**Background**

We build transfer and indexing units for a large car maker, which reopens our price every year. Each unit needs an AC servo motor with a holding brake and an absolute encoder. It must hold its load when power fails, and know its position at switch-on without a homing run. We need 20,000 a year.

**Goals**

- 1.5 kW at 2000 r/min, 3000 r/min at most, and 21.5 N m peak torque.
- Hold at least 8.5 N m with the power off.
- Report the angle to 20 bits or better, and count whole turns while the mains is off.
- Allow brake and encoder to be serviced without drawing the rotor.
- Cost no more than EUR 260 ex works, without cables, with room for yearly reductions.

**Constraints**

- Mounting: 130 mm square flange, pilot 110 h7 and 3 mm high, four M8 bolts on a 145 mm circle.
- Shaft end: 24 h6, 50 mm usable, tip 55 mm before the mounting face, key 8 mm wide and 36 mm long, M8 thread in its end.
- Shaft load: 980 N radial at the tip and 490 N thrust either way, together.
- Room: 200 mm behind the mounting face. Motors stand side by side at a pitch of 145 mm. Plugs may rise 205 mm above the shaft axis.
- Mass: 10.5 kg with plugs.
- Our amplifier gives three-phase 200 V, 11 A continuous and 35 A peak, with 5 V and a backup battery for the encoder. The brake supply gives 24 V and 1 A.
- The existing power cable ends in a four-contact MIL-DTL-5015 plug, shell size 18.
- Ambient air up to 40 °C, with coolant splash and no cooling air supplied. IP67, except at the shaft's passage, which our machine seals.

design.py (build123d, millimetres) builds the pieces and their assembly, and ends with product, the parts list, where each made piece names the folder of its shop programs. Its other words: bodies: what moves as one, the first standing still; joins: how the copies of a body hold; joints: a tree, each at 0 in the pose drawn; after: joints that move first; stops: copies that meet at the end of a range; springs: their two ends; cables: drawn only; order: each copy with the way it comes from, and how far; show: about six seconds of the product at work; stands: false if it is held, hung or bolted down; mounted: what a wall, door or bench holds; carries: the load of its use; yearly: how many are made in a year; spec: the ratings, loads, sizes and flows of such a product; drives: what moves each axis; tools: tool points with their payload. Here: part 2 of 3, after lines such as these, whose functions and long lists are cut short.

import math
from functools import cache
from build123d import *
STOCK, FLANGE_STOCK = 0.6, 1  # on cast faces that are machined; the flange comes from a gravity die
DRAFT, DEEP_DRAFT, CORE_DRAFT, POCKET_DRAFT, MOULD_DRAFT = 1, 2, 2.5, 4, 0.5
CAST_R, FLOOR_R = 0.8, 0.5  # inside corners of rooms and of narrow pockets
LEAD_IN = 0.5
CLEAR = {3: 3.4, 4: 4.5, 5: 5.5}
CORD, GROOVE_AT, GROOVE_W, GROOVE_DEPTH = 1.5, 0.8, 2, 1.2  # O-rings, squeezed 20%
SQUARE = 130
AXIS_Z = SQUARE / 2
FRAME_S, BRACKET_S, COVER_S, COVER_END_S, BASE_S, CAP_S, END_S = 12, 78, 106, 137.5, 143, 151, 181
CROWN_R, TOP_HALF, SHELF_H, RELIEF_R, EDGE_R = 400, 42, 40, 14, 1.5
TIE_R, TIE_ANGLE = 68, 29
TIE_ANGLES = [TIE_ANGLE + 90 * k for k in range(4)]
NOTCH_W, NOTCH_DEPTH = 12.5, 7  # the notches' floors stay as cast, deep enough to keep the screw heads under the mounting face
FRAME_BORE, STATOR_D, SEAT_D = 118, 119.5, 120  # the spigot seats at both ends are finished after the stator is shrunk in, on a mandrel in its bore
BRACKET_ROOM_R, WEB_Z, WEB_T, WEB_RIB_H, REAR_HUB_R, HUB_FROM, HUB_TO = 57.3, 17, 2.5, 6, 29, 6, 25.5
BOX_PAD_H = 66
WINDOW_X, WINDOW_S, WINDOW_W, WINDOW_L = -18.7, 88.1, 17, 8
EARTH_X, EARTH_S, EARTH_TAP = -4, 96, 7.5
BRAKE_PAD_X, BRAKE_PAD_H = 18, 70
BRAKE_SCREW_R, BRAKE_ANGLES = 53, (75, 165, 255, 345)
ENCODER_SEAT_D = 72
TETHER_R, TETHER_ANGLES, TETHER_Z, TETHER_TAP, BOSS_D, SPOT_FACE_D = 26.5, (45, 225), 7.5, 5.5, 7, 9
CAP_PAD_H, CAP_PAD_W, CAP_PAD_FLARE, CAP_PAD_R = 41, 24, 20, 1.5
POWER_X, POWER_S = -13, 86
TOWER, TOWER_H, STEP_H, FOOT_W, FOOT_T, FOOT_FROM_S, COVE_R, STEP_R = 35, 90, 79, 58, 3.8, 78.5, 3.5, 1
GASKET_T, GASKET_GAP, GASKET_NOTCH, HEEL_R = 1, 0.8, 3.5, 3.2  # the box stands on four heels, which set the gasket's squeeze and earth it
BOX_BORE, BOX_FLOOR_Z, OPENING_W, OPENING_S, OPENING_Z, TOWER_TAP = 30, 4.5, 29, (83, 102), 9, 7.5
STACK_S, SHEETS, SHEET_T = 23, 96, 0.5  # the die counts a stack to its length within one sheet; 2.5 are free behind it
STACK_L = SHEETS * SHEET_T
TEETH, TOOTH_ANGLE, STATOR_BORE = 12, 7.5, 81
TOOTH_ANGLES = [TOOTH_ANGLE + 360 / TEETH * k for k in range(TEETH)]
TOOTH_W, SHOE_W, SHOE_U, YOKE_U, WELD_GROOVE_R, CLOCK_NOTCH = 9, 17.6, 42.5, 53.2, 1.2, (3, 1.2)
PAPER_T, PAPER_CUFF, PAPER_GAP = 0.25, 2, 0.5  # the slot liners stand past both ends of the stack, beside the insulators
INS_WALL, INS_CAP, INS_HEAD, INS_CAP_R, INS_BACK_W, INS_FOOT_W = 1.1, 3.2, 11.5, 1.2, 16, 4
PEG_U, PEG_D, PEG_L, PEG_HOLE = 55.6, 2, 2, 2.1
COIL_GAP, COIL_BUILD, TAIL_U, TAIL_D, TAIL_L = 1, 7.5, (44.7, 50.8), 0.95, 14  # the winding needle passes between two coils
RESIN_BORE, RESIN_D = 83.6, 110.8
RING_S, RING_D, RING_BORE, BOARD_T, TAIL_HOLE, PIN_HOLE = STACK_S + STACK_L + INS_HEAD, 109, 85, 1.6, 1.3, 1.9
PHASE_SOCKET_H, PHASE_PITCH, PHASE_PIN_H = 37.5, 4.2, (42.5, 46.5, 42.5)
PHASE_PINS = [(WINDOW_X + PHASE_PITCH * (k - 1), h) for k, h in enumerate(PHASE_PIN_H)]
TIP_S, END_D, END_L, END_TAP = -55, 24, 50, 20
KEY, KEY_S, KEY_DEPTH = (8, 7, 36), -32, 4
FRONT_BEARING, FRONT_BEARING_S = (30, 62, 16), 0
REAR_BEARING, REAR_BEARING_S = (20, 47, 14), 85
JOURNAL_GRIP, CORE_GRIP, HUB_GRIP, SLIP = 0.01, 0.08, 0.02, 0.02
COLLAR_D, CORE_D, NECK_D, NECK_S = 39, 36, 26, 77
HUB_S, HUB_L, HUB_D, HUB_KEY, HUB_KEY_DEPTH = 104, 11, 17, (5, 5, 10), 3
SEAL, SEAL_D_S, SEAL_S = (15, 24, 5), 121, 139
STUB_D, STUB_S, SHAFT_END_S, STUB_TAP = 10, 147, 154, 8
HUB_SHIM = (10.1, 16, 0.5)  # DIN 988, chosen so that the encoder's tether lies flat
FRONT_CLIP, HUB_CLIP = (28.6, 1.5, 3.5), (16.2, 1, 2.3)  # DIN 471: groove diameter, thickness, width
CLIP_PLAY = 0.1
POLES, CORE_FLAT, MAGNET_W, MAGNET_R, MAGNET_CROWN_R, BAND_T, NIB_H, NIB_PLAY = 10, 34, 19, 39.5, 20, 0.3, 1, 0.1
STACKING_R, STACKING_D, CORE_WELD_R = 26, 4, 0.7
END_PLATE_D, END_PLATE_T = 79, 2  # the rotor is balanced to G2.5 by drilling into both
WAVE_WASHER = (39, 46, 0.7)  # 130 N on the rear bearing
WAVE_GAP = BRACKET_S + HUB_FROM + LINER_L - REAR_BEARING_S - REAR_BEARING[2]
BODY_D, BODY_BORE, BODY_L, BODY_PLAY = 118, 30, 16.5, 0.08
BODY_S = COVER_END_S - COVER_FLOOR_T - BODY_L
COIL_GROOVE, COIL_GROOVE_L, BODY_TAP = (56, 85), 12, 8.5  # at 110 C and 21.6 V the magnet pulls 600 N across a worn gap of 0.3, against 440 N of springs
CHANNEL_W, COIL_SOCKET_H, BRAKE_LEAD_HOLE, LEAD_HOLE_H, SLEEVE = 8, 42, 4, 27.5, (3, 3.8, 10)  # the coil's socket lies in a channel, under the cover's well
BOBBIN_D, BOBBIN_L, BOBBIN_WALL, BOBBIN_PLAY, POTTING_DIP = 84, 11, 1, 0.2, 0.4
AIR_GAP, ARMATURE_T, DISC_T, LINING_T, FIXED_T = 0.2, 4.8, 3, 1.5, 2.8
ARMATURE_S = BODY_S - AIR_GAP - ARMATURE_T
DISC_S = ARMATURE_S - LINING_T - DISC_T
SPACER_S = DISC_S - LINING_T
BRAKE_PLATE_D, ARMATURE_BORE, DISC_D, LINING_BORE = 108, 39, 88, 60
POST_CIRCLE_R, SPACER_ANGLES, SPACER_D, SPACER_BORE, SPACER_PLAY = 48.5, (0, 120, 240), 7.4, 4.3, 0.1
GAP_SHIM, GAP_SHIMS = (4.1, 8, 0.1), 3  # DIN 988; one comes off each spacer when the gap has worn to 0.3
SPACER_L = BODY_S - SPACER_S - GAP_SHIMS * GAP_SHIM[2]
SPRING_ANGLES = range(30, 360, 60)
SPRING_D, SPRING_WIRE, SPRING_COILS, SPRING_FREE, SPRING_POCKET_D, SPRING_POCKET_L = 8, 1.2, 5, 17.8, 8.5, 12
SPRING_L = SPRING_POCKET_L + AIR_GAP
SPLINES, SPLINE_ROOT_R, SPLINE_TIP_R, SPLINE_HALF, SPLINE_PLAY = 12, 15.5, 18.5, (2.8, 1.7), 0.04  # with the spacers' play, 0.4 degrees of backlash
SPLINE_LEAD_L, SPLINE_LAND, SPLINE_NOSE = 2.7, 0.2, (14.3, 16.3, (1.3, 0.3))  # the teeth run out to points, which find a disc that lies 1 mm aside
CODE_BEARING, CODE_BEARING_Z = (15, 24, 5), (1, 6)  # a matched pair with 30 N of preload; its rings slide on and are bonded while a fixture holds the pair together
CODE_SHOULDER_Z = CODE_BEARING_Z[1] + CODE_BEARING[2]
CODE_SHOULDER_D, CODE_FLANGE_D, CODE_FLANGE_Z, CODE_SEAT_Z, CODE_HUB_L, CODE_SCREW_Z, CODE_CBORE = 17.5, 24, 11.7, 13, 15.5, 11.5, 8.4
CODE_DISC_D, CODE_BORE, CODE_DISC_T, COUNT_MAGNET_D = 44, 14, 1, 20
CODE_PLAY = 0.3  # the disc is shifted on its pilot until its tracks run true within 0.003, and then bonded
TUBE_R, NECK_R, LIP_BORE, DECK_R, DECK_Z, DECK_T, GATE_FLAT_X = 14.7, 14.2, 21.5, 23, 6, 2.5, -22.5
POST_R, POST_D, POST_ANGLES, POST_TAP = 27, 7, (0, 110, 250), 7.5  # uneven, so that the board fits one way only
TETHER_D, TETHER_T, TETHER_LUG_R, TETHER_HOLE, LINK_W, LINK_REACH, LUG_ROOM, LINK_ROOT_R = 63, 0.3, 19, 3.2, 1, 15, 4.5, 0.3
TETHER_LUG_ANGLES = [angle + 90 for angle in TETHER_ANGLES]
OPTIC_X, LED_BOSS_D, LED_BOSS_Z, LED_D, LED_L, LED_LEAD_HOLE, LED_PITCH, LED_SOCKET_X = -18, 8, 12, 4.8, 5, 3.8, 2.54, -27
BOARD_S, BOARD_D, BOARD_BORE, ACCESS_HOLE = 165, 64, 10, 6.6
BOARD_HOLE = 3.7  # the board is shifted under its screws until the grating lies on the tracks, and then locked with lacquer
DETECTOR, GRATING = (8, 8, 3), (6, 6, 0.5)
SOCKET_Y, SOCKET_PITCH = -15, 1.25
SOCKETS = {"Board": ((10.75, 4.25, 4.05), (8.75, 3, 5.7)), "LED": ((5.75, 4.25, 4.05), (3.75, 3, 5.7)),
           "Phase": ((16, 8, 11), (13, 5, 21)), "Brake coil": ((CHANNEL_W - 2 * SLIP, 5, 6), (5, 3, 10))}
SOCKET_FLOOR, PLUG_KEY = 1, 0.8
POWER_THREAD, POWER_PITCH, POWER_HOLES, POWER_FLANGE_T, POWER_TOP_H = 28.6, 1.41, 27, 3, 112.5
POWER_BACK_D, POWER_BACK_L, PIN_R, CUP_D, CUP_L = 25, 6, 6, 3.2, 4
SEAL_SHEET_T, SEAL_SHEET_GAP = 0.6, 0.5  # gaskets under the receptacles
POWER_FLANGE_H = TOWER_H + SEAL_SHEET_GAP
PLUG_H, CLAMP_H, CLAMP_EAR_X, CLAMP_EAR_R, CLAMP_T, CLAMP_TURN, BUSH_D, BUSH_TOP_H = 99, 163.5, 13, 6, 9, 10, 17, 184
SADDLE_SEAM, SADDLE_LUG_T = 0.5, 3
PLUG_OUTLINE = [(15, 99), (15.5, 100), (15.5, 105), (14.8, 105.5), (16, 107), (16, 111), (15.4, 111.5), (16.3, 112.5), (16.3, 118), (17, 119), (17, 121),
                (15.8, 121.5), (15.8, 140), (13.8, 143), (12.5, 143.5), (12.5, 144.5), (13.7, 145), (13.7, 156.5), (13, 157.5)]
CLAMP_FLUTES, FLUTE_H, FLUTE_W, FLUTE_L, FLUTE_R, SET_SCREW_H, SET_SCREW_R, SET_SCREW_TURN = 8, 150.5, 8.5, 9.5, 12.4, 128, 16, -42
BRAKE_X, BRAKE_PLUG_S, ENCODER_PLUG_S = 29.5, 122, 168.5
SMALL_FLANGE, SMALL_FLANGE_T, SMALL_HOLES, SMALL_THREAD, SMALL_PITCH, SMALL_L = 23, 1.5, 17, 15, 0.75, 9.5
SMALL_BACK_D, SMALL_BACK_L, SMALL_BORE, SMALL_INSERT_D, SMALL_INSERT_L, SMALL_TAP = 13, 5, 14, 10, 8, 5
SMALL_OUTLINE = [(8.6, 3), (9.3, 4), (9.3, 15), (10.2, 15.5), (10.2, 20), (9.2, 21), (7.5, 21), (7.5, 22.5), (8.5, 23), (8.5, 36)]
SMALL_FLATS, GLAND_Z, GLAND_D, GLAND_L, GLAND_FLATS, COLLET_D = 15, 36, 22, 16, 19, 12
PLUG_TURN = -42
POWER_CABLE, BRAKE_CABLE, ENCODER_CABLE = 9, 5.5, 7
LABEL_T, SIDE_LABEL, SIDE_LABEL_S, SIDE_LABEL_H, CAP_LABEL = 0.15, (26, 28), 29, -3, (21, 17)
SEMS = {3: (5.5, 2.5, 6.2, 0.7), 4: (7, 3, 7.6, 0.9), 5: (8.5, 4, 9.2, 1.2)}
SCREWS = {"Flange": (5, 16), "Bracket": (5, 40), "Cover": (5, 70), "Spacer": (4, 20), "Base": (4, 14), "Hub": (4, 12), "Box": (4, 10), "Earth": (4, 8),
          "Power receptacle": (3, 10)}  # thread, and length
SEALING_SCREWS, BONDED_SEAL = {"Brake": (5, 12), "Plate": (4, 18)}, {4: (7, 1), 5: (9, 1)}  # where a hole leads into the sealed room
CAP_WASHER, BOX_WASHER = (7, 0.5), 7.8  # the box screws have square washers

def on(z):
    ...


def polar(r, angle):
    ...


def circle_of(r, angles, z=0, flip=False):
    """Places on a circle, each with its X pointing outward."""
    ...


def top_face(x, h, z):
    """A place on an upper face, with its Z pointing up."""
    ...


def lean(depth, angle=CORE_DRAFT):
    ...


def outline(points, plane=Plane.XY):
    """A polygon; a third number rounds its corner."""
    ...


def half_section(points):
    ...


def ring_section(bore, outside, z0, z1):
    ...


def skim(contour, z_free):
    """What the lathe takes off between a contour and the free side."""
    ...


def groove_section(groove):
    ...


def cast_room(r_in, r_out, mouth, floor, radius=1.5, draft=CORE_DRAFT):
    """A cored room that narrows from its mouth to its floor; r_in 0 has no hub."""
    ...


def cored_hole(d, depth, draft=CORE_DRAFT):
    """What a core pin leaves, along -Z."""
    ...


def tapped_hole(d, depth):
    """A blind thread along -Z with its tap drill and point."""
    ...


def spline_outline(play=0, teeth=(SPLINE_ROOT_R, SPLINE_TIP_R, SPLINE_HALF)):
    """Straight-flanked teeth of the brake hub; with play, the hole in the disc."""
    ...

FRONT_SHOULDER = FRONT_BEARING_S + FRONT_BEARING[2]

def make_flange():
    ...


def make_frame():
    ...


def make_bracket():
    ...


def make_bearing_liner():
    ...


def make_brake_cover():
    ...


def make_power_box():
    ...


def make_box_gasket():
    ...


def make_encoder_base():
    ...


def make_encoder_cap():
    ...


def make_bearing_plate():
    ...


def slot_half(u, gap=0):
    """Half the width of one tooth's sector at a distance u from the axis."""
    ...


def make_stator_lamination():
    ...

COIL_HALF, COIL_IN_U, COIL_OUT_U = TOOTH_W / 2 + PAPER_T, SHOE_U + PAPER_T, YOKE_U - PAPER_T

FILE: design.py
@cache
def make_slot_liner():
    """One piece of paper lines the slot after the tooth on X: both shoes, both flanks and the yoke. Its lips are folded shut after winding."""
    lip = slot_half(SHOE_U, PAPER_GAP)
    half = [(YOKE_U, slot_half(YOKE_U)), (YOKE_U, TOOTH_W / 2), (SHOE_U, TOOTH_W / 2), (SHOE_U, lip),
            (COIL_IN_U, lip), (COIL_IN_U, COIL_HALF), (COIL_OUT_U, COIL_HALF), (COIL_OUT_U, slot_half(COIL_OUT_U))]
    other = [tuple(Vector(u, -v).rotate(Axis.Z, 360 / TEETH))[:2] for u, v in half[-2:0:-1]]
    with BuildPart() as liner:
        extrude(outline(half + other, on(-PAPER_CUFF)), amount=STACK_L + 2 * PAPER_CUFF, dir=(0, 0, 1))
    return liner.part


@cache
def make_insulator():
    """Caps one end of a tooth, between the cuffs of two slot liners; z = 0 is the end face of the stack."""
    half, top = TOOTH_W / 2, TOOTH_W / 2 - lean(INS_CAP, DRAFT)
    saddle = [(-half, 0), (half, 0), (top, INS_CAP, INS_CAP_R), (-top, INS_CAP, INS_CAP_R)]
    with BuildPart() as insulator:
        # Two cheeks, and the saddle that the wire runs over
        with BuildSketch():
            for u, width in ((SHOE_U - INS_WALL / 2, SHOE_W), (YOKE_U + INS_WALL / 2, INS_BACK_W)):
                with Locations((u, 0)):
                    Rectangle(INS_WALL, width)
        extrude(amount=INS_HEAD, taper=MOULD_DRAFT)
        extrude(outline(saddle, Plane.YZ.offset(SHOE_U - INS_WALL / 2)), amount=YOKE_U - SHOE_U + INS_WALL, dir=(1, 0, 0))
        with BuildSketch():
            with Locations(((SHOE_U + YOKE_U) / 2, 0)):
                RectangleRounded(YOKE_U - SHOE_U - INS_WALL, TOOTH_W - 2 * INS_WALL, INS_CAP_R)
        extrude(amount=INS_CAP - INS_WALL, taper=DEEP_DRAFT, mode=Mode.SUBTRACT)
        # Foot on the yoke, with the peg
        with BuildSketch():
            with Locations((PEG_U - INS_WALL / 3, 0)):
                Rectangle(PEG_D + 4 * INS_WALL / 3, INS_FOOT_W)
        extrude(amount=INS_WALL, taper=DRAFT)
        with Locations((PEG_U, 0)):
            add(cored_hole(PEG_D, PEG_L))
    return insulator.part


def coil_turn(u, build):
    with BuildSketch(Plane.YZ.offset(u)) as sk:
        with Locations((0, STACK_L / 2)):
            RectangleRounded(2 * (COIL_HALF + build), STACK_L + 2 * (INS_CAP + build), INS_CAP_R + build)
    return sk.sketch


@cache
def coil_outside():
    with BuildPart() as coil:
        loft([coil_turn(COIL_IN_U, slot_half(COIL_IN_U, COIL_GAP) - COIL_HALF), coil_turn(COIL_OUT_U, COIL_BUILD)])
        with BuildSketch(on(STACK_L + 2 * INS_CAP)):
            with Locations(*[(u, 0) for u in TAIL_U]):
                Circle(TAIL_D / 2)
        extrude(amount=TAIL_L - 2 * INS_CAP)
    return coil.part


def make_coil():
    """57 turns round one tooth, with more layers toward the yoke, and its two ends."""
    with BuildPart() as coil:
        add(coil_outside())
        extrude(coil_turn(COIL_IN_U, 0), amount=COIL_OUT_U - COIL_IN_U, mode=Mode.SUBTRACT)
    return coil.part


def make_stator_resin():
    """Cast under vacuum round the coil heads and through the slots, up to the connection ring."""
    # The resin between the turns and under the coils is left out
    with BuildPart() as resin:
        revolve(ring_section(RESIN_BORE, RESIN_D, -INS_HEAD, STACK_L + INS_HEAD), Axis.Z)
        extrude(make_stator_lamination().faces().sort_by(Axis.Z)[0], amount=STACK_L, dir=(0, 0, 1), mode=Mode.SUBTRACT)
        with PolarLocations(0, TEETH):
            add(make_slot_liner(), mode=Mode.SUBTRACT)
            add(coil_outside(), mode=Mode.SUBTRACT)
            with Locations(Rot(180, 0, 0), Pos(0, 0, STACK_L)):
                add(make_insulator(), mode=Mode.SUBTRACT)
    return max(resin.solids(), key=lambda solid: solid.volume)


def make_connection_ring():
    with BuildPart() as ring:
        revolve(ring_section(RING_BORE, RING_D, 0, BOARD_T), Axis.Z)
        with Locations(*[place for u in TAIL_U for place in circle_of(u, TOOTH_ANGLES)]):
            Hole(TAIL_HOLE / 2)
        with Locations(*PHASE_PINS):
            Hole(PIN_HOLE / 2)
    return ring.part


# ================================================================ rotor
PLATE_S = STACK_S - END_PLATE_T
# Diameter and rear end of each step of the shaft
SHAFT_STEPS = [(END_D - JOURNAL_GRIP, TIP_S + END_L), (FRONT_BEARING[0] + JOURNAL_GRIP, FRONT_SHOULDER), (COLLAR_D, PLATE_S), (CORE_D + CORE_GRIP, NECK_S),
               (NECK_D, REAR_BEARING_S), (REAR_BEARING[0] + JOURNAL_GRIP, HUB_S), (HUB_D + HUB_GRIP, SEAL_D_S), (SEAL[0], STUB_S - HUB_SHIM[2]), (STUB_D - SLIP, SHAFT_END_S)]
CLIP_GROOVES = [(FRONT_CLIP[0], FRONT_BEARING_S - FRONT_CLIP[1] - CLIP_PLAY, FRONT_BEARING_S), (HUB_CLIP[0], HUB_S + HUB_L, HUB_S + HUB_L + HUB_CLIP[1] + CLIP_PLAY)]
KEYWAYS = [(KEY, KEY_S, END_D / 2 - KEY_DEPTH), (HUB_KEY, HUB_S + HUB_L / 2, HUB_D / 2 - HUB_KEY_DEPTH)]


def shaft_contour(steps=SHAFT_STEPS):
    """From the tip to the rear end; every outside edge has its lead-in."""
    points, start = [], TIP_S
    for k, (d, end) in enumerate(steps):
        r = d / 2
        rises, falls = k == 0 or d > steps[k - 1][0], k == len(steps) - 1 or d > steps[k + 1][0]
        points += [(r - LEAD_IN, start), (r, start + LEAD_IN)] if rises else [(r, start)]
        points += [(r, end - LEAD_IN), (r - LEAD_IN, end)] if falls else [(r, end)]
        start = end
    return points


def make_shaft():
    """The seat of the rotor core is knurled."""
    with BuildPart() as shaft:
        revolve(half_section([(0, TIP_S), *shaft_contour(), (0, SHAFT_END_S)]), Axis.Z)
        for groove in CLIP_GROOVES:
            revolve(groove_section(groove), Axis.Z, mode=Mode.SUBTRACT)
        for (width, height, length), s, floor in KEYWAYS:
            with BuildSketch(Plane(top_face(0, floor, s))):
                SlotOverall(length, width, rotation=90)
            extrude(amount=height, mode=Mode.SUBTRACT)
        with Locations(*circle_of(0, [0], TIP_S, flip=True)):
            add(tapped_hole(8, END_TAP), mode=Mode.SUBTRACT)
        with Locations((0, 0, SHAFT_END_S)):
            add(tapped_hole(4, STUB_TAP), mode=Mode.SUBTRACT)
    return shaft.part


def make_rotor_lamination():
    """Ten flats for the magnets, with a nib between each two."""
    half = MAGNET_W / 2 + NIB_PLAY
    seat = [(CORE_FLAT + NIB_H, -half), (CORE_FLAT, -half), (CORE_FLAT, half), (CORE_FLAT + NIB_H, half)]
    with BuildPart() as sheet:
        with BuildSketch():
            add(outline([tuple(Vector(p).rotate(Axis.Z, 360 / POLES * k))[:2] for k in range(POLES) for p in seat]))
            Circle(CORE_D / 2, mode=Mode.SUBTRACT)
            # The sheets are stacked on two pins, and welded into one pack along grooves in every other nib
            with PolarLocations(STACKING_R, 2):
                Circle(STACKING_D / 2, mode=Mode.SUBTRACT)
            with PolarLocations(Vector(seat[-1]).dot(Vector(polar(1, 180 / POLES))), POLES // 2, 180 / POLES):
                Circle(CORE_WELD_R, mode=Mode.SUBTRACT)
        extrude(amount=SHEET_T)
    return sheet.part


def make_end_plate():
    with BuildPart() as plate:
        revolve(ring_section(CORE_D, END_PLATE_D, 0, END_PLATE_T), Axis.Z)
    return plate.part


def make_magnet():
    with BuildPart() as magnet:
        with BuildSketch():
            with Locations((CORE_FLAT, 0)):
                Rectangle(MAGNET_W, MAGNET_W, align=(Align.MIN, Align.CENTER))
            with Locations((MAGNET_R - MAGNET_CROWN_R, 0)):
                Circle(MAGNET_CROWN_R, mode=Mode.INTERSECT)
        extrude(amount=STACK_L)
    return magnet.part


def make_ring(bore, outside, width):
    """A plain ring: magnet band, lining, spacer, shim, sleeve, code disc, turn-count magnet, or the room of a spring."""
    with BuildPart() as ring:
        revolve(ring_section(bore, outside, 0, width), Axis.Z)
    return ring.part


def make_key(size):
    with BuildPart() as key:
        with BuildSketch():
            SlotOverall(size[2], size[0], rotation=90)
        extrude(amount=size[1])
    return key.part


def make_circlip(size):
    root, thickness, width = size
    with BuildPart() as clip:
        with BuildSketch():
            with Locations((0, -width / 5)):
                Circle(root / 2 + 0.8 * width)
            with Locations(*circle_of(root / 2 + 0.6 * width, (90 - 180 * width / root / 2, 90 + 180 * width / root / 2))):
                Circle(0.65 * width)
                Circle(0.28 * width, mode=Mode.SUBTRACT)
            Circle(root / 2, mode=Mode.SUBTRACT)
            Rectangle(width / 2, root, align=(Align.CENTER, Align.MIN), mode=Mode.SUBTRACT)
        extrude(amount=thickness)
    return clip.part


def bearing_inside(size):
    """Radius of the ball circle, radius of a ball, and the diameters of the two shoulders."""
    bore, outside, _ = size
    return (bore + outside) / 4, 0.15 * (outside - bore), bore + 0.32 * (outside - bore), bore + 0.7 * (outside - bore)


def make_inner_ring(size):
    track, ball, shoulder, _ = bearing_inside(size)
    with BuildPart() as ring:
        revolve(ring_section(size[0], shoulder, 0, size[2]), Axis.Z)
        with Locations((0, 0, size[2] / 2)):
            Torus(track, ball + SLIP, mode=Mode.SUBTRACT)
    return ring.part


def make_outer_ring(size):
    """With both seals, and its balls as one ring."""
    track, ball, inner, outer = bearing_inside(size)
    with BuildPart() as ring:
        revolve(ring_section(outer, size[1], 0, size[2]), Axis.Z)
        chamfer(ring.edges().filter_by(GeomType.CIRCLE).group_by(SortBy.RADIUS)[-1], 0.3)
        for z in (0.3, size[2] - 1.3):
            revolve(ring_section(inner + 0.2, outer, z, z + 1), Axis.Z)
        with Locations((0, 0, size[2] / 2)):
            Torus(track, ball)
    return ring.part


def make_wave_washer():
    """Three waves."""
    # Free it is 3 high; it is drawn 0.2 into bearing and bracket
    bore, outside, thickness = WAVE_WASHER
    rise = (WAVE_GAP + 0.4 - thickness) / 2
    with BuildPart() as washer:
        for start in range(0, 360, 120):
            for angle in range(start, start + 121, 10):
                with BuildSketch(Plane.XZ.rotated((0, 0, angle))):
                    with Locations(((bore + outside) / 4, WAVE_GAP / 2 + rise * math.sin(math.radians(3 * angle)))):
                        Rectangle((outside - bore) / 2, thickness)
            loft()
    return washer.part


# ================================================================ brake
BRAKE_LEAD_Z = BRAKE_PLUG_S - BODY_S
BODY_OUTSIDE = [((BODY_D - BODY_PLAY) / 2 - LEAD_IN, 0), ((BODY_D - BODY_PLAY) / 2, LEAD_IN), ((BODY_D - BODY_PLAY) / 2, BODY_L - LEAD_IN), ((BODY_D - BODY_PLAY) / 2 - LEAD_IN, BODY_L)]


def lead_way():
    """The section of the upright hole through which the brake leads leave the coil."""
    with BuildSketch(Plane(top_face(BRAKE_X, LEAD_HOLE_H, BRAKE_LEAD_Z))) as sk:
        Circle(BRAKE_LEAD_HOLE / 2)
    return sk.sketch


def make_magnet_body():
    with BuildPart() as body:
        revolve(half_section([(BODY_BORE / 2, 0), *BODY_OUTSIDE, (BODY_BORE / 2, BODY_L)]), Axis.Z)
        revolve(ring_section(*COIL_GROOVE, 0, COIL_GROOVE_L), Axis.Z, mode=Mode.SUBTRACT)
        with Locations(*circle_of(POST_CIRCLE_R, SPRING_ANGLES)):
            Hole(SPRING_POCKET_D / 2, SPRING_POCKET_L)
        with Locations(*circle_of(POST_CIRCLE_R, SPACER_ANGLES, flip=True)):
            add(tapped_hole(4, BODY_TAP), mode=Mode.SUBTRACT)
        with Locations(*circle_of(BRAKE_SCREW_R, BRAKE_ANGLES, BODY_L)):
            add(tapped_hole(5, BODY_TAP), mode=Mode.SUBTRACT)
        extrude(lead_way(), amount=COIL_SOCKET_H - LEAD_HOLE_H, mode=Mode.SUBTRACT)
        with BuildSketch():
            SlotCenterPoint((BRAKE_X, BODY_D / 2), (BRAKE_X, COIL_SOCKET_H), CHANNEL_W)
        extrude(amount=BODY_L, mode=Mode.SUBTRACT)
    return body.part


BOBBIN_R = (COIL_GROOVE[0] + BOBBIN_PLAY) / 2
BOBBIN_Z = COIL_GROOVE_L - BOBBIN_L - BOBBIN_PLAY
BOBBIN_TAPER = lean(BOBBIN_D / 2 - BOBBIN_R, MOULD_DRAFT + 0.25)
BOBBIN_CHANNEL = [(BOBBIN_D / 2, BOBBIN_WALL), (BOBBIN_R + BOBBIN_WALL, BOBBIN_WALL + BOBBIN_TAPER, FLOOR_R),
                  (BOBBIN_R + BOBBIN_WALL, BOBBIN_L - BOBBIN_WALL - BOBBIN_TAPER, FLOOR_R), (BOBBIN_D / 2, BOBBIN_L - BOBBIN_WALL)]


def make_bobbin():
    """It goes into the coil groove with the wide end of its bore, z = 0, first; the gated flange then faces the open side, where the potting takes up the vestige."""
    with BuildPart() as bobbin:
        revolve(half_section([(BOBBIN_R + lean(BOBBIN_L, MOULD_DRAFT), 0), (BOBBIN_D / 2, 0), *BOBBIN_CHANNEL, (BOBBIN_D / 2, BOBBIN_L), (BOBBIN_R, BOBBIN_L)]), Axis.Z)
    return bobbin.part


def make_brake_coil():
    with BuildPart() as coil:
        revolve(half_section(BOBBIN_CHANNEL), Axis.Z)
    return coil.part


def make_potting():
    inner, outer = (d / 2 for d in COIL_GROOVE)
    with BuildPart() as potting:
        revolve(half_section([(inner, POTTING_DIP), (outer, POTTING_DIP), (outer, COIL_GROOVE_L), (BOBBIN_D / 2, COIL_GROOVE_L), (BOBBIN_D / 2, BOBBIN_Z), (inner, BOBBIN_Z)]), Axis.Z)
        extrude(lead_way(), amount=COIL_SOCKET_H - LEAD_HOLE_H, mode=Mode.SUBTRACT)
    return potting.part


def make_armature():
    """Three notches slide on the spacers and hand the brake torque to them."""
    with BuildPart() as armature:
        revolve(ring_section(ARMATURE_BORE, BRAKE_PLATE_D, 0, ARMATURE_T), Axis.Z)
        with BuildSketch():
            with Locations(*circle_of(POST_CIRCLE_R + SPACER_D, SPACER_ANGLES)):
                SlotCenterToCenter(2 * SPACER_D, SPACER_D + SPACER_PLAY)
        extrude(amount=ARMATURE_T, mode=Mode.SUBTRACT)
    return armature.part


def make_fixed_plate():
    with BuildPart() as plate:
        revolve(ring_section(LINING_BORE, BRAKE_PLATE_D, 0, FIXED_T), Axis.Z)
        with Locations(*circle_of(POST_CIRCLE_R, SPACER_ANGLES)):
            Hole(CLEAR[4] / 2)
    return plate.part


def make_spacer():
    return make_ring(SPACER_BORE, SPACER_D, SPACER_L)


def make_lining():
    return make_ring(LINING_BORE, DISC_D, LINING_T)


def make_brake_spring():
    return make_ring(SPRING_D - 2 * SPRING_WIRE, SPRING_D, SPRING_L)


def make_brake_disc():
    with BuildPart() as disc:
        with BuildSketch():
            Circle(DISC_D / 2)
            add(outline(spline_outline(SPLINE_PLAY)), mode=Mode.SUBTRACT)
        extrude(amount=DISC_T)
    return disc.part


def hub_hole(d):
    """Bore with the keyway for a key DIN 6885 5 x 5."""
    with BuildSketch() as sk:
        Circle(d / 2)
        Rectangle(HUB_KEY[0] + SLIP, HUB_D / 2 - HUB_KEY_DEPTH + HUB_KEY[1] + 0.3, align=(Align.CENTER, Align.MIN))
    return sk.sketch


def make_brake_hub(bore=HUB_D):
    with BuildPart() as hub:
        extrude(outline(spline_outline()), amount=HUB_L - SPLINE_LEAD_L, dir=(0, 0, 1))
        # Lead-in, from a narrow land to the pointed ends of the teeth
        landed = (SPLINE_ROOT_R - SPLINE_LAND, SPLINE_TIP_R - SPLINE_LAND, [half - SPLINE_LAND for half in SPLINE_HALF])
        loft([outline(spline_outline(teeth=teeth), on(z)) for teeth, z in ((landed, HUB_L - SPLINE_LEAD_L), (SPLINE_NOSE, HUB_L))], ruled=True)
        extrude(hub_hole(bore), amount=HUB_L, mode=Mode.SUBTRACT)
    return hub.part


# ================================================================ encoder
STUB_BORE_L = SHAFT_END_S - STUB_S + 2 * HUB_SHIM[2]
CODE_PILOT_R, CODE_JOURNAL_R = (CODE_BORE - CODE_PLAY) / 2, (CODE_BEARING[0] - SLIP) / 2
CODE_HUB_FRONT = [(CODE_JOURNAL_R - 0.3, 0), (CODE_JOURNAL_R, 0.3), (CODE_JOURNAL_R, CODE_SHOULDER_Z), (CODE_SHOULDER_D / 2, CODE_SHOULDER_Z), (CODE_SHOULDER_D / 2, CODE_FLANGE_Z),
                  (CODE_FLANGE_D / 2, CODE_FLANGE_Z), (CODE_FLANGE_D / 2, CODE_SEAT_Z)]
CODE_HUB_REAR = [(CODE_PILOT_R, CODE_SEAT_Z), (CODE_PILOT_R, CODE_HUB_L - 0.3), (CODE_PILOT_R - 0.3, CODE_HUB_L)]
CODE_HUB_RECESS = [(CODE_CBORE / 2, CODE_HUB_L), (CODE_CBORE / 2, CODE_SCREW_Z), (CLEAR[4] / 2, CODE_SCREW_Z)]
CODE_HUB_BORE = [(CLEAR[4] / 2, STUB_BORE_L), (STUB_D / 2, STUB_BORE_L), (STUB_D / 2, LEAD_IN), (STUB_D / 2 + LEAD_IN, 0)]


def make_encoder_hub():
    with BuildPart() as hub:
        revolve(half_section([*CODE_HUB_FRONT, *CODE_HUB_REAR, *CODE_HUB_RECESS, *CODE_HUB_BORE]), Axis.Z)
    return hub.part


POST_Z, LUG_Z, CODE_SEAT_R = BOARD_S - STUB_S, BASE_S + TETHER_Z + TETHER_T - STUB_S, (CODE_BEARING[1] + SLIP) / 2
ENCODER_FRAME_FRONT = [(DECK_R + 1, LUG_Z), (NECK_R, LUG_Z), (NECK_R, 0), (LIP_BORE / 2 - 2, 0)]
ENCODER_FRAME_BORE = [(CODE_SEAT_R + 2 * LEAD_IN, CODE_SHOULDER_Z + LEAD_IN), (CODE_SEAT_R, CODE_SHOULDER_Z - LEAD_IN), (CODE_SEAT_R, CODE_BEARING_Z[0]),
                      (LIP_BORE / 2, CODE_BEARING_Z[0]), (LIP_BORE / 2, -1)]


@cache
def encoder_frame_casting():
    deck_top, foot = DECK_Z + DECK_T, POST_D + 2 * lean(POST_Z - DECK_Z)
    with BuildPart() as frame:
        # Deck, with an ear under each board post
        with BuildSketch(on(DECK_Z)):
            Circle(DECK_R)
            with Locations(*circle_of(POST_R - POST_D / 2, POST_ANGLES)):
                SlotCenterToCenter(POST_D, foot + 1)
        extrude(amount=DECK_T, taper=DEEP_DRAFT)
        # Bearing tube, board posts and the LED's boss behind it, and two bosses for the tether before it
        revolve(half_section([(0, -STOCK), (TUBE_R, -STOCK), (TUBE_R + lean(DECK_Z + STOCK), DECK_Z), (TUBE_R, CODE_SHOULDER_Z), (0, CODE_SHOULDER_Z)]), Axis.Z)
        with BuildSketch(on(DECK_Z)):
            with Locations(*circle_of(POST_R, POST_ANGLES)):
                Circle(foot / 2)
        extrude(amount=POST_Z + STOCK - DECK_Z, taper=CORE_DRAFT)
        with BuildSketch(on(deck_top)):
            with Locations((OPTIC_X, 0)):
                Circle(LED_BOSS_D / 2)
        extrude(amount=LED_BOSS_Z - deck_top, taper=POCKET_DRAFT)
        with BuildSketch(on(DECK_Z)):
            with Locations(*circle_of(TETHER_LUG_R - BOSS_D / 4, TETHER_LUG_ANGLES)):
                SlotCenterToCenter(BOSS_D / 2, BOSS_D)
        extrude(amount=LUG_Z - STOCK - DECK_Z, taper=POCKET_DRAFT)
        revolve(cast_room(0, CODE_SEAT_R - STOCK / 2, CODE_SHOULDER_Z, CODE_BEARING_Z[0] + STOCK, CAST_R, POCKET_DRAFT), Axis.Z, mode=Mode.SUBTRACT)
        with BuildSketch(on(CODE_BEARING_Z[0] + STOCK)):
            Circle(LIP_BORE / 2 - STOCK)
        extrude(amount=-CODE_BEARING_Z[0] - 2 * STOCK, taper=3 * CORE_DRAFT, mode=Mode.SUBTRACT)
    return frame.part


def make_encoder_frame():
    with BuildPart() as frame:
        add(encoder_frame_casting())
        revolve(skim(ENCODER_FRAME_FRONT, -10), Axis.Z, mode=Mode.SUBTRACT)
        revolve(half_section([*ENCODER_FRAME_BORE, (0, -1), (0, ENCODER_FRAME_BORE[0][1])]), Axis.Z, mode=Mode.SUBTRACT)
        split(bisect_by=on(POST_Z), keep=Keep.BOTTOM)
        # A flat is left where the gate is milled off
        split(bisect_by=Plane.YZ.offset(GATE_FLAT_X), keep=Keep.TOP)
        with Locations(*circle_of(POST_R, POST_ANGLES, POST_Z)):
            add(tapped_hole(3, POST_TAP), mode=Mode.SUBTRACT)
        with Locations(*circle_of(TETHER_LUG_R, TETHER_LUG_ANGLES)):
            Hole(3 / 2)
        # The LED stands on a shoulder, and its sleeved leads leave through the deck
        with Locations((OPTIC_X, 0, LED_BOSS_Z)):
            CounterBoreHole(LED_LEAD_HOLE / 2, LED_D / 2, LED_L)
    return frame.part


def make_tether():
    """A stiff ring between two pairs of lugs, each on two thin links: those on X go to the base, those on Y to the encoder's frame.
    The links bend when the shaft moves aside or along, but are pulled lengthwise when the frame tries to turn."""
    lugs = circle_of(TETHER_R, (0, 180)) + circle_of(TETHER_LUG_R, (90, 270))
    with BuildPart() as tether:
        with BuildSketch() as sk:
            Circle(TETHER_D / 2)
            Rectangle(2 * LINK_REACH, 2 * (TETHER_LUG_R + LUG_ROOM), mode=Mode.SUBTRACT)
            with Locations(*circle_of(TETHER_R - LUG_ROOM, (0, 180))):
                Rectangle(TETHER_R, 2 * (LINK_REACH - LINK_W), align=(Align.MIN, Align.CENTER), mode=Mode.SUBTRACT)
            with Locations(*lugs):
                Rectangle(LINK_W, 2 * LINK_REACH)
                Circle(BOSS_D / 2)
            fillet([corner for corner in sk.vertices() if abs(corner.X * corner.Y) > 1], LINK_ROOT_R)
            with Locations(*lugs):
                Circle(TETHER_HOLE / 2, mode=Mode.SUBTRACT)
        extrude(amount=TETHER_T)
    return tether.part


def make_encoder_board():
    with BuildPart() as board:
        revolve(ring_section(BOARD_BORE, BOARD_D, 0, BOARD_T), Axis.Z)
        with Locations(*circle_of(POST_R, POST_ANGLES)):
            Hole(BOARD_HOLE / 2)
        # The driver reaches the tether's screws through the board
        with Locations(*circle_of(TETHER_R, TETHER_ANGLES)):
            Hole(ACCESS_HOLE / 2)
    return board.part


def make_block(size):
    """Detector, grating or label."""
    with BuildPart() as block:
        with BuildSketch():
            Rectangle(*size[:2])
        extrude(amount=size[2])
    return block.part


def keyed_section(width, thickness, z=0):
    """One corner is cut off, so that a plug fits one way only."""
    x, y = width / 2, thickness / 2
    return outline([(-x, -y), (x, -y), (x, y - PLUG_KEY), (x - PLUG_KEY, y), (-x, y)], on(z))


def make_socket(name):
    """Its mouth, toward +Z, is drawn a little narrow for the grip of the contacts."""
    size, plug = SOCKETS[name]
    with BuildPart() as socket:
        add(make_block(size))
        extrude(keyed_section(plug[0] - 2 * SLIP, plug[1], SOCKET_FLOOR), amount=size[2], dir=(0, 0, 1), mode=Mode.SUBTRACT)
    return socket.part


def make_plug(name):
    """z = 0 is the back of its socket."""
    width, thickness, length = SOCKETS[name][1]
    with BuildPart() as plug:
        extrude(keyed_section(width, thickness, SOCKET_FLOOR), amount=length, dir=(0, 0, 1))
    return plug.part

def make_led():
    r = LED_D / 2 - SLIP * 2
    with BuildPart() as led:
        revolve(half_section([(0, 0), (r, 0), (r, LED_L, 1.8), (0, LED_L)]), Axis.Z)
    return led.part


def make_dust_seal():
    shaft, bore, width = SEAL[0] / 2, SEAL[1] / 2, SEAL[2]
    with BuildPart() as seal:
        revolve(half_section([(bore, 0), (bore, width), (shaft + 1, width), (shaft - 0.1, 1.5), (shaft + 1, 1), (shaft + 2, width - 1.2), (bore - 1.2, width - 1.2), (bore - 1.2, 0)]), Axis.Z)
    return seal.part


def make_o_ring(seat):
    with BuildPart() as ring:
        Torus((seat - CORD) / 2, CORD / 2)
    return ring.part


# ================================================================ connectors, built upright
def receptacle_flange(size, holes, hole, bore=0):
    with BuildSketch() as sk:
        RectangleRounded(size, size, (size - holes) / 2 - 1)
        with GridLocations(holes, holes, 2, 2):
            Circle(hole / 2, mode=Mode.SUBTRACT)
        if bore:
            Circle(bore / 2, mode=Mode.SUBTRACT)
    return sk.sketch


def make_receptacle_gasket(size, holes, hole, bore):
    with BuildPart() as gasket:
        extrude(receptacle_flange(size, holes, hole, bore), amount=SEAL_SHEET_T)
    return gasket.part


def make_power_receptacle():
    top, r = POWER_TOP_H - POWER_FLANGE_H, POWER_THREAD / 2
    with BuildPart() as receptacle:
        extrude(receptacle_flange(TOWER, POWER_HOLES, CLEAR[3]), amount=POWER_FLANGE_T)
        revolve(half_section([(0, -POWER_BACK_L), (POWER_BACK_D / 2, -POWER_BACK_L), (POWER_BACK_D / 2, POWER_FLANGE_T), (r + 0.7, POWER_FLANGE_T), (r + 0.7, POWER_FLANGE_T + 1),
                              (r - 0.8, POWER_FLANGE_T + 2), (r, POWER_FLANGE_T + 3), (r, top), (r - 2, top), (r - 2, top / 3), (0, top / 3)]), Axis.Z)
        # Four pins, and their solder cups below
        with BuildSketch(on(-POWER_BACK_L - CUP_L)):
            with PolarLocations(PIN_R, 4):
                Circle(CUP_D / 2)
        extrude(amount=CUP_L + POWER_BACK_L + top - 3)
    return receptacle.part


def make_power_plug():
    """Coupling nut, back shell and the cable clamp with its two saddles."""
    bore, mate = POWER_CABLE / 2 + 0.2, POWER_TOP_H - PLUG_H
    with BuildPart() as plug:
        revolve(half_section([(POWER_THREAD / 2, 0), *[(r, h - PLUG_H) for r, h in PLUG_OUTLINE], (0, PLUG_OUTLINE[-1][1] - PLUG_H), (0, mate), (POWER_THREAD / 2, mate)]), Axis.Z)
        with Locations((0, 0, FLUTE_H - PLUG_H)), PolarLocations(FLUTE_R, CLAMP_FLUTES, 180 / CLAMP_FLUTES):
            Box(3, FLUTE_W, FLUTE_L, align=(Align.MIN, Align.CENTER, Align.CENTER), mode=Mode.SUBTRACT)
        with BuildSketch(Plane.XZ):
            with Locations((0, CLAMP_H - PLUG_H)):
                SlotCenterToCenter(2 * CLAMP_EAR_X, 2 * CLAMP_EAR_R + 0.4)
                with GridLocations(2 * CLAMP_EAR_X, 0, 2, 1):
                    Circle(2, mode=Mode.SUBTRACT)
        extrude(amount=CLAMP_T / 2, both=True)
        with Locations((0, 0, CLAMP_H - PLUG_H)):
            Cylinder(BUSH_D / 2 + 1, 2 * CLAMP_EAR_R + 0.4)
        # Seams between the two saddles and the lugs of the back shell
        with Locations((0, 0, CLAMP_H - PLUG_H + SADDLE_SEAM)), GridLocations(2 * (CLAMP_EAR_X + CLAMP_EAR_R), SADDLE_LUG_T, 2, 2):
            Box(2 * (CLAMP_EAR_R - 3), SADDLE_SEAM, 3 * CLAMP_EAR_R, mode=Mode.SUBTRACT)
        with Locations((0, 0, CLAMP_H + CLAMP_EAR_R - PLUG_H)), GridLocations(0, SADDLE_LUG_T, 1, 2):
            Box(4 * CLAMP_EAR_X, SADDLE_SEAM, CLAMP_EAR_R, mode=Mode.SUBTRACT)
        with Locations((0, 0, CLAMP_H - CLAMP_EAR_R - PLUG_H)):
            Cylinder(BUSH_D / 2 - 2, 3 * CLAMP_EAR_R, align=(Align.CENTER, Align.CENTER, Align.MIN), mode=Mode.SUBTRACT)
        with Locations((0, 0, SET_SCREW_H - PLUG_H)):
            Cylinder(bore, CLAMP_H - SET_SCREW_H, align=(Align.CENTER, Align.CENTER, Align.MIN), mode=Mode.SUBTRACT)
        with Locations(Pos(0, 0, SET_SCREW_H - PLUG_H) * Rot(0, 0, SET_SCREW_TURN - CLAMP_TURN) * Pos(0, -SET_SCREW_R) * Rot(90, 0, 0)):
            Hole(3 / 2, 3)
    return plug.part


def make_cable_bush():
    grip, length = 2 * CLAMP_EAR_R + 0.4, BUSH_TOP_H - CLAMP_H + CLAMP_EAR_R
    with BuildPart() as bush:
        revolve(half_section([(POWER_CABLE / 2, 0), (BUSH_D / 2 - 2, 0), (BUSH_D / 2 - 2, grip), (BUSH_D / 2 - 0.5, grip + 3), (BUSH_D / 2, length),
                              (BUSH_D / 2 - 0.8, length), (BUSH_D / 2 - 1.3, grip + 3), (POWER_CABLE / 2, grip - 2)]), Axis.Z)
    return bush.part


def make_small_receptacle():
    with BuildPart() as receptacle:
        extrude(receptacle_flange(SMALL_FLANGE, SMALL_HOLES, 2.7), amount=SMALL_FLANGE_T)
        revolve(half_section([(0, -SMALL_INSERT_L), (SMALL_INSERT_D / 2, -SMALL_INSERT_L), (SMALL_INSERT_D / 2, -SMALL_BACK_L), (SMALL_BACK_D / 2, -SMALL_BACK_L), (SMALL_BACK_D / 2, SMALL_FLANGE_T),
                              (SMALL_THREAD / 2, SMALL_FLANGE_T), (SMALL_THREAD / 2, SMALL_L), (SMALL_BACK_D / 2, SMALL_L), (SMALL_BACK_D / 2, 3), (0, 3)]), Axis.Z)
    return receptacle.part


def make_small_plug(cable):
    """Fluted coupling ring and a body with two spanner flats; z = 0 is the receptacle's seat."""
    with BuildPart() as plug:
        revolve(half_section([(SMALL_THREAD / 2, SMALL_OUTLINE[0][1]), *SMALL_OUTLINE, (cable / 2, GLAND_Z), (cable / 2, 2 * SMALL_L), (0, 2 * SMALL_L), (0, SMALL_L), (SMALL_THREAD / 2, SMALL_L)]), Axis.Z)
        with Locations((0, 0, SMALL_L)), PolarLocations(SMALL_OUTLINE[1][0], 24):
            Box(0.6, 0.6, 7, rotation=(0, 0, 45), mode=Mode.SUBTRACT)
        with Locations((0, 0, GLAND_Z - 7)), GridLocations(0, SMALL_FLATS + 4, 1, 2):
            Box(SMALL_FLATS, 4, 11, mode=Mode.SUBTRACT)
    return plug.part


def make_gland_nut():
    with BuildPart() as nut:
        revolve(half_section([(COLLET_D / 2, 0), (GLAND_D / 2, 0, 0.8), (GLAND_D / 2, GLAND_L, 2.5), (COLLET_D / 2, GLAND_L)]), Axis.Z)
        with Locations((0, 0, GLAND_L)), GridLocations(0, GLAND_FLATS + 4, 1, 2):
            Box(GLAND_D, 4, GLAND_L + 2, mode=Mode.SUBTRACT)
    return nut.part


def make_collet(cable):
    with BuildPart() as collet:
        revolve(half_section([(cable / 2, 0), (COLLET_D / 2, 0), (COLLET_D / 2, GLAND_L, 1), (cable / 2, GLAND_L)]), Axis.Z)
        with Locations((0, 0, GLAND_L)), PolarLocations(COLLET_D / 2, 4, 0):
            Box(COLLET_D, 0.8, 6, mode=Mode.SUBTRACT)
    return collet.part


LUG_REACH = math.hypot(POWER_X + PIN_R - EARTH_X, POWER_S - EARTH_S)
LUG_T, LUG_D, BARREL_D, BARREL_L = 0.8, 8, 4, 6


def make_earth_lug():
    with BuildPart() as lug:
        with BuildSketch():
            Circle(LUG_D / 2)
            Rectangle(LUG_REACH, BARREL_D - 1, align=(Align.MIN, Align.CENTER))
            Circle(4.3 / 2, mode=Mode.SUBTRACT)
        extrude(amount=LUG_T)
        with Locations((LUG_REACH, 0)):
            Cylinder(BARREL_D / 2, BARREL_L, align=(Align.CENTER, Align.CENTER, Align.MIN))
    return lug.part


# ================================================================ screws and labels
def shank_section(d, length):
    return half_section([(0, 0), (d / 2, 0), (d / 2, 0.12 * d - length), (0.38 * d, -length), (0, -length)])


def make_socket_screw(d, length, washer=None):
    """ISO 4762 head; z = 0 is the face that bears on the work."""
    (head, key), (washer_d, seat) = SEMS[d][:2], washer or SEMS[d][2:]
    with BuildPart() as screw:
        revolve(shank_section(d, length - seat), Axis.Z)
        revolve(half_section([(0, 0), (washer_d / 2, 0), (washer_d / 2, seat - 0.2), (head / 2 - 0.3, seat), (0, seat)]), Axis.Z)
        revolve(half_section([(0, seat), (head / 2, seat), (head / 2, seat + 0.9 * d), (head / 2 - 0.1 * d, seat + d), (0, seat + d)]), Axis.Z)
        with BuildSketch(on(seat + d)):
            RegularPolygon(key / 2, 6, major_radius=False)
        extrude(amount=-0.55 * d, mode=Mode.SUBTRACT)
    return screw.part


def make_box_screw():
    with BuildPart() as screw:
        add(make_socket_screw(*SCREWS["Box"]))
        with BuildSketch():
            RectangleRounded(BOX_WASHER, BOX_WASHER, FLOOR_R)
        extrude(amount=SEMS[4][3] - 0.2)
    return screw.part


def make_pan_screw(d, length, head, height, washer=None):
    """Pan head with a cross recess; z = 0 is the face that bears on the work."""
    seat = washer[1] if washer else 0
    with BuildPart() as screw:
        revolve(shank_section(d, length - seat), Axis.Z)
        if washer:
            revolve(ring_section(0, washer[0], 0, seat), Axis.Z)
        revolve(half_section([(0, seat), (head / 2, seat), (head / 2, seat + height, 0.55 * height), (0, seat + height)]), Axis.Z)
        with BuildSketch(on(seat + height)):
            Rectangle(d, d / 4)
            Rectangle(d / 4, d)
        extrude(amount=-0.6 * height, mode=Mode.SUBTRACT)
    return screw.part


def make_set_screw():
    with BuildPart() as screw:
        revolve(ring_section(0, 3, -3, 0), Axis.Z)
        with BuildSketch():
            RegularPolygon(0.75, 6, major_radius=False)
        extrude(amount=-1.2, mode=Mode.SUBTRACT)
    return screw.part


def make_rating_label():
    with BuildPart() as label:
        with BuildSketch():
            with Locations((CROWN_R - SQUARE / 2, 0)):
                Circle(CROWN_R + LABEL_T)
                Circle(CROWN_R, mode=Mode.SUBTRACT)
            with Locations((-SQUARE / 2, SIDE_LABEL_H)):
                Rectangle(SIDE_LABEL[0], SIDE_LABEL[0], mode=Mode.INTERSECT)
        extrude(amount=SIDE_LABEL[1])
    return label.part


# ================================================================ placing
def at(s, turn=0):
    """On the motor's axis, s behind the mounting face."""
    return Location((0, -s, AXIS_Z), (90, 0, 0)) * Rot(0, 0, turn)


def around(r, angles, s, flip=False):
    return [at(s) * place for place in circle_of(r, angles, flip=flip)]


def spot(x, s, h):
    return [x, -s, AXIS_Z + h]


def upright(x, s, h, turn=0):
    return Location(spot(x, s, h), (0, 0, turn))


def square_of(x, s, h, pitch):
    return [upright(x + i * pitch / 2, s + j * pitch / 2, h) for i in (-1, 1) for j in (-1, 1)]


BRAKE_SEAT = (BRAKE_X, BRAKE_PLUG_S, BRAKE_PAD_H + SEAL_SHEET_GAP)
ENCODER_SEAT = (0, ENCODER_PLUG_S, CAP_PAD_H + SEAL_SHEET_GAP)
CODE_DISC_S = STUB_S + CODE_SEAT_Z
SQUEEZE = (SEAL_SHEET_T + SEAL_SHEET_GAP) / 2
RING_MIDDLE = GROOVE_AT + GROOVE_W / 2
TETHER_S, LED_S = BASE_S + TETHER_Z, STUB_S + LED_BOSS_Z - LED_L
BOARD_SOCKET_S, BOARD_SOCKET_H = BOARD_S + BOARD_T + SOCKETS["Board"][0][1] / 2, SOCKET_Y + SOCKETS["Board"][0][2] / 2
SOCKET_SEATS = {"Phase": upright(WINDOW_X, WINDOW_S, PHASE_SOCKET_H), "Brake coil": upright(BRAKE_X, BRAKE_PLUG_S, COIL_SOCKET_H),
                "LED": at(BOARD_S) * Pos(LED_SOCKET_X, 0) * Rot(180, 0, 90), "Board": upright(0, BOARD_SOCKET_S, BOARD_SOCKET_H) * Rot(180, 0, 0)}

if __name__ == "__main__":
    stator_sheet, rotor_sheet, slot_liner, insulator, coil = make_stator_lamination(), make_rotor_lamination(), make_slot_liner(), make_insulator(), make_coil()
    magnet, end_plate, lining, spacer, spring = make_magnet(), make_end_plate(), make_lining(), make_spacer(), make_brake_spring()
    seat_ring, encoder_ring, gap_shim = make_o_ring(SEAT_D), make_o_ring(ENCODER_SEAT_D), make_ring(*GAP_SHIM)
    code_inner, code_outer = make_inner_ring(CODE_BEARING), make_outer_ring(CODE_BEARING)
    small_receptacle, gland_nut = make_small_receptacle(), make_gland_nut()
    small_gasket = make_receptacle_gasket(SMALL_FLANGE, SMALL_HOLES, 2.7, SMALL_BORE)
    flange_screw, tie_screw, bracket_screw, spacer_screw = (make_socket_screw(*SCREWS[name]) for name in ("Flange", "Cover", "Bracket", "Spacer"))
    receptacle_screw, base_screw, hub_screw, earth_screw = (make_socket_screw(*SCREWS[name]) for name in ("Power receptacle", "Base", "Hub", "Earth"))
    brake_screw, plate_screw = (make_socket_screw(d, length, BONDED_SEAL[d]) for d, length in SEALING_SCREWS.values())
    box_screw, tether_screw = make_box_screw(), make_pan_screw(3, 5, 5.6, 2.4)
    cap_screw, board_screw = make_pan_screw(3, 10, 5.6, 2.4, CAP_WASHER), make_pan_screw(3, 8, 5.6, 2.4, CAP_WASHER)
    small_screw, tapping_screw, clamp_screw = make_pan_screw(2.5, 6, 5, 2.1), make_pan_screw(2.2, 6.5, 4.2, 1.8), make_pan_screw(4, 18, 7, 2.8)
    clamp = upright(POWER_X, POWER_S, CLAMP_H, CLAMP_TURN)
    lug_turn = math.degrees(math.atan2(EARTH_S - POWER_S, POWER_X + PIN_R - EARTH_X))
    assembly = Compound(children=[
        at(0) * make_flange(),  # Flange-1
        at(FRAME_S) * make_frame(),  # Frame-1
        at(BRACKET_S) * make_bracket(),  # Bracket-1
        at(BRACKET_S + HUB_FROM) * make_bearing_liner(),  # Bearing liner-1
        at(COVER_S) * make_brake_cover(),  # Brake cover-1
        at(BASE_S) * make_encoder_base(),  # Encoder base-1
        at(CAP_S) * make_encoder_cap(),  # Encoder cap-1
        upright(POWER_X, POWER_S, BOX_PAD_H) * make_power_box(),  # Power box-1
        upright(POWER_X, POWER_S, BOX_PAD_H + (GASKET_GAP - GASKET_T) / 2) * make_box_gasket(),  # Box gasket-1
        at(FRONT_SHOULDER) * make_bearing_plate(),  # Bearing plate-1
        *[at(STACK_S + k * SHEET_T, TOOTH_ANGLE) * stator_sheet for k in range(SHEETS)],  # Stator lamination
        *[place * slot_liner for place in around(0, TOOTH_ANGLES, STACK_S)],  # Slot liner
        *[place * insulator for place in around(0, TOOTH_ANGLES, STACK_S, flip=True) + around(0, TOOTH_ANGLES, STACK_S + STACK_L)],  # Insulator
        *[place * coil for place in around(0, TOOTH_ANGLES, STACK_S)],  # Coil
        at(STACK_S, TOOTH_ANGLE) * make_stator_resin(),  # Stator resin-1
        at(RING_S) * make_connection_ring(),  # Connection ring-1
        SOCKET_SEATS["Phase"] * make_socket("Phase"),  # Phase socket-1
        SOCKET_SEATS["Phase"] * make_plug("Phase"),  # Phase plug-1
        at(0) * make_shaft(),  # Shaft-1
        *[at(STACK_S + k * SHEET_T) * rotor_sheet for k in range(SHEETS)],  # Rotor lamination
        *[at(s) * end_plate for s in (PLATE_S, STACK_S + STACK_L)],  # End plate
        *[at(STACK_S, 360 / POLES * k) * magnet for k in range(POLES)],  # Magnet
        at(STACK_S) * make_ring(2 * MAGNET_R, 2 * (MAGNET_R + BAND_T), STACK_L),  # Magnet band-1
        upright(0, *KEYWAYS[0][1:]) * make_key(KEY),  # Shaft key-1
        upright(0, *KEYWAYS[1][1:]) * make_key(HUB_KEY),  # Hub key-1
        at(FRONT_BEARING_S) * make_inner_ring(FRONT_BEARING),  # Front bearing inner ring-1
        at(FRONT_BEARING_S) * make_outer_ring(FRONT_BEARING),  # Front bearing outer ring-1
        at(REAR_BEARING_S) * make_inner_ring(REAR_BEARING),  # Rear bearing inner ring-1
        at(REAR_BEARING_S) * make_outer_ring(REAR_BEARING),  # Rear bearing outer ring-1
        at(FRONT_BEARING_S - FRONT_CLIP[1]) * make_circlip(FRONT_CLIP),  # Bearing circlip-1
        at(HUB_S + HUB_L) * make_circlip(HUB_CLIP),  # Hub circlip-1
        at(REAR_BEARING_S + REAR_BEARING[2]) * make_wave_washer(),  # Wave washer-1
        at(BODY_S) * make_magnet_body(),  # Magnet body-1
        at(BODY_S + BOBBIN_Z + BOBBIN_L) * Rot(180, 0, 0) * make_bobbin(),  # Bobbin-1
        at(BODY_S + BOBBIN_Z) * make_brake_coil(),  # Brake coil-1
        upright(BRAKE_X, BRAKE_PLUG_S, COIL_SOCKET_H - SLEEVE[2]) * make_ring(*SLEEVE),  # Lead sleeve-1
        SOCKET_SEATS["Brake coil"] * make_socket("Brake coil"),  # Brake coil socket-1
        SOCKET_SEATS["Brake coil"] * make_plug("Brake coil"),  # Brake coil plug-1
        at(BODY_S) * make_potting(),  # Potting-1
        *[place * spring for place in around(POST_CIRCLE_R, SPRING_ANGLES, BODY_S - AIR_GAP)],  # Brake spring
        *[place * spacer for place in around(POST_CIRCLE_R, SPACER_ANGLES, BODY_S - SPACER_L)],  # Spacer
        *[place * gap_shim for k in range(GAP_SHIMS) for place in around(POST_CIRCLE_R, SPACER_ANGLES, BODY_S - SPACER_L - (k + 1) * GAP_SHIM[2])],  # Gap shim
        at(ARMATURE_S) * make_armature(),  # Armature-1
        at(DISC_S) * make_brake_disc(),  # Brake disc-1
        *[at(s) * lining for s in (SPACER_S, DISC_S + DISC_T)],  # Brake lining
        at(SPACER_S - FIXED_T) * make_fixed_plate(),  # Fixed plate-1
        at(HUB_S) * make_brake_hub(),  # Brake hub-1
        at(SEAL_S) * make_dust_seal(),  # Dust seal-1
        at(STUB_S - HUB_SHIM[2]) * make_ring(*HUB_SHIM),  # Hub shim-1
        at(STUB_S) * make_encoder_hub(),  # Encoder hub-1
        *[at(STUB_S + z) * code_inner for z in CODE_BEARING_Z],  # Encoder bearing inner ring
        *[at(STUB_S + z) * code_outer for z in CODE_BEARING_Z],  # Encoder bearing outer ring
        at(STUB_S) * make_encoder_frame(),  # Encoder frame-1
        at(TETHER_S, TETHER_ANGLES[0]) * make_tether(),  # Tether-1
        at(CODE_DISC_S) * make_ring(CODE_BORE, CODE_DISC_D, CODE_DISC_T),  # Code disc-1
        at(CODE_DISC_S + CODE_DISC_T) * make_ring(CODE_BORE, COUNT_MAGNET_D, CODE_HUB_L - CODE_SEAT_Z - CODE_DISC_T),  # Turn-count magnet-1
        at(LED_S) * Pos(OPTIC_X, 0) * make_led(),  # Encoder LED-1
        at(BOARD_S) * make_encoder_board(),  # Encoder board-1
        at(BOARD_S - DETECTOR[2]) * Pos(OPTIC_X, 0) * make_block(DETECTOR),  # Detector-1
        at(BOARD_S - DETECTOR[2] - GRATING[2]) * Pos(OPTIC_X, 0) * make_block(GRATING),  # Grating-1
        SOCKET_SEATS["LED"] * make_socket("LED"),  # LED socket-1
        SOCKET_SEATS["LED"] * make_plug("LED"),  # LED plug-1
        SOCKET_SEATS["Board"] * make_socket("Board"),  # Board socket-1
        SOCKET_SEATS["Board"] * make_plug("Board"),  # Board plug-1
        at(FRAME_S + RING_MIDDLE) * make_o_ring(FRAME_BORE),  # Flange O-ring-1
        *[at(s) * seat_ring for s in (BRACKET_S - RING_MIDDLE, COVER_S + RING_MIDDLE)],  # Bracket O-ring
        *[at(s) * encoder_ring for s in (BASE_S - RING_MIDDLE, CAP_S + RING_MIDDLE)],  # Encoder O-ring
        upright(EARTH_X, EARTH_S, BOX_PAD_H, lug_turn) * make_earth_lug(),  # Earth lug-1
        upright(POWER_X, POWER_S, POWER_FLANGE_H - SQUEEZE) * make_receptacle_gasket(TOWER, POWER_HOLES, CLEAR[3], BOX_BORE),  # Power gasket-1
        upright(POWER_X, POWER_S, POWER_FLANGE_H) * make_power_receptacle(),  # Power receptacle-1
        upright(POWER_X, POWER_S, PLUG_H, CLAMP_TURN) * make_power_plug(),  # Power plug-1
        upright(POWER_X, POWER_S, CLAMP_H - CLAMP_EAR_R) * make_cable_bush(),  # Cable bush-1
        *[clamp * Rot(0, 0, turn) * Pos(CLAMP_EAR_X, -CLAMP_T / 2) * Rot(90, 0, 0) * clamp_screw for turn in (0, 180)],  # Clamp screw
        upright(POWER_X, POWER_S, SET_SCREW_H, SET_SCREW_TURN) * Pos(0, -SET_SCREW_R) * Rot(90, 0, 0) * make_set_screw(),  # Shell screw-1
        *[Pos(0, 0, -SQUEEZE) * upright(*seat) * small_gasket for seat in (BRAKE_SEAT, ENCODER_SEAT)],  # Small gasket
        upright(*BRAKE_SEAT) * small_receptacle,  # Brake receptacle-1
        upright(*BRAKE_SEAT, PLUG_TURN) * make_small_plug(BRAKE_CABLE),  # Brake plug-1
        upright(*BRAKE_SEAT, PLUG_TURN) * Pos(0, 0, GLAND_Z) * gland_nut,  # Brake plug nut-1
        upright(*BRAKE_SEAT, PLUG_TURN) * Pos(0, 0, GLAND_Z) * make_collet(BRAKE_CABLE),  # Brake plug collet-1
        upright(*ENCODER_SEAT) * small_receptacle,  # Encoder receptacle-1
        upright(*ENCODER_SEAT, PLUG_TURN) * make_small_plug(ENCODER_CABLE),  # Encoder plug-1
        upright(*ENCODER_SEAT, PLUG_TURN) * Pos(0, 0, GLAND_Z) * gland_nut,  # Encoder plug nut-1
        upright(*ENCODER_SEAT, PLUG_TURN) * Pos(0, 0, GLAND_Z) * make_collet(ENCODER_CABLE),  # Encoder plug collet-1
        *[place * flange_screw for place in around(TIE_R, TIE_ANGLES, NOTCH_DEPTH, flip=True)],  # Flange screw
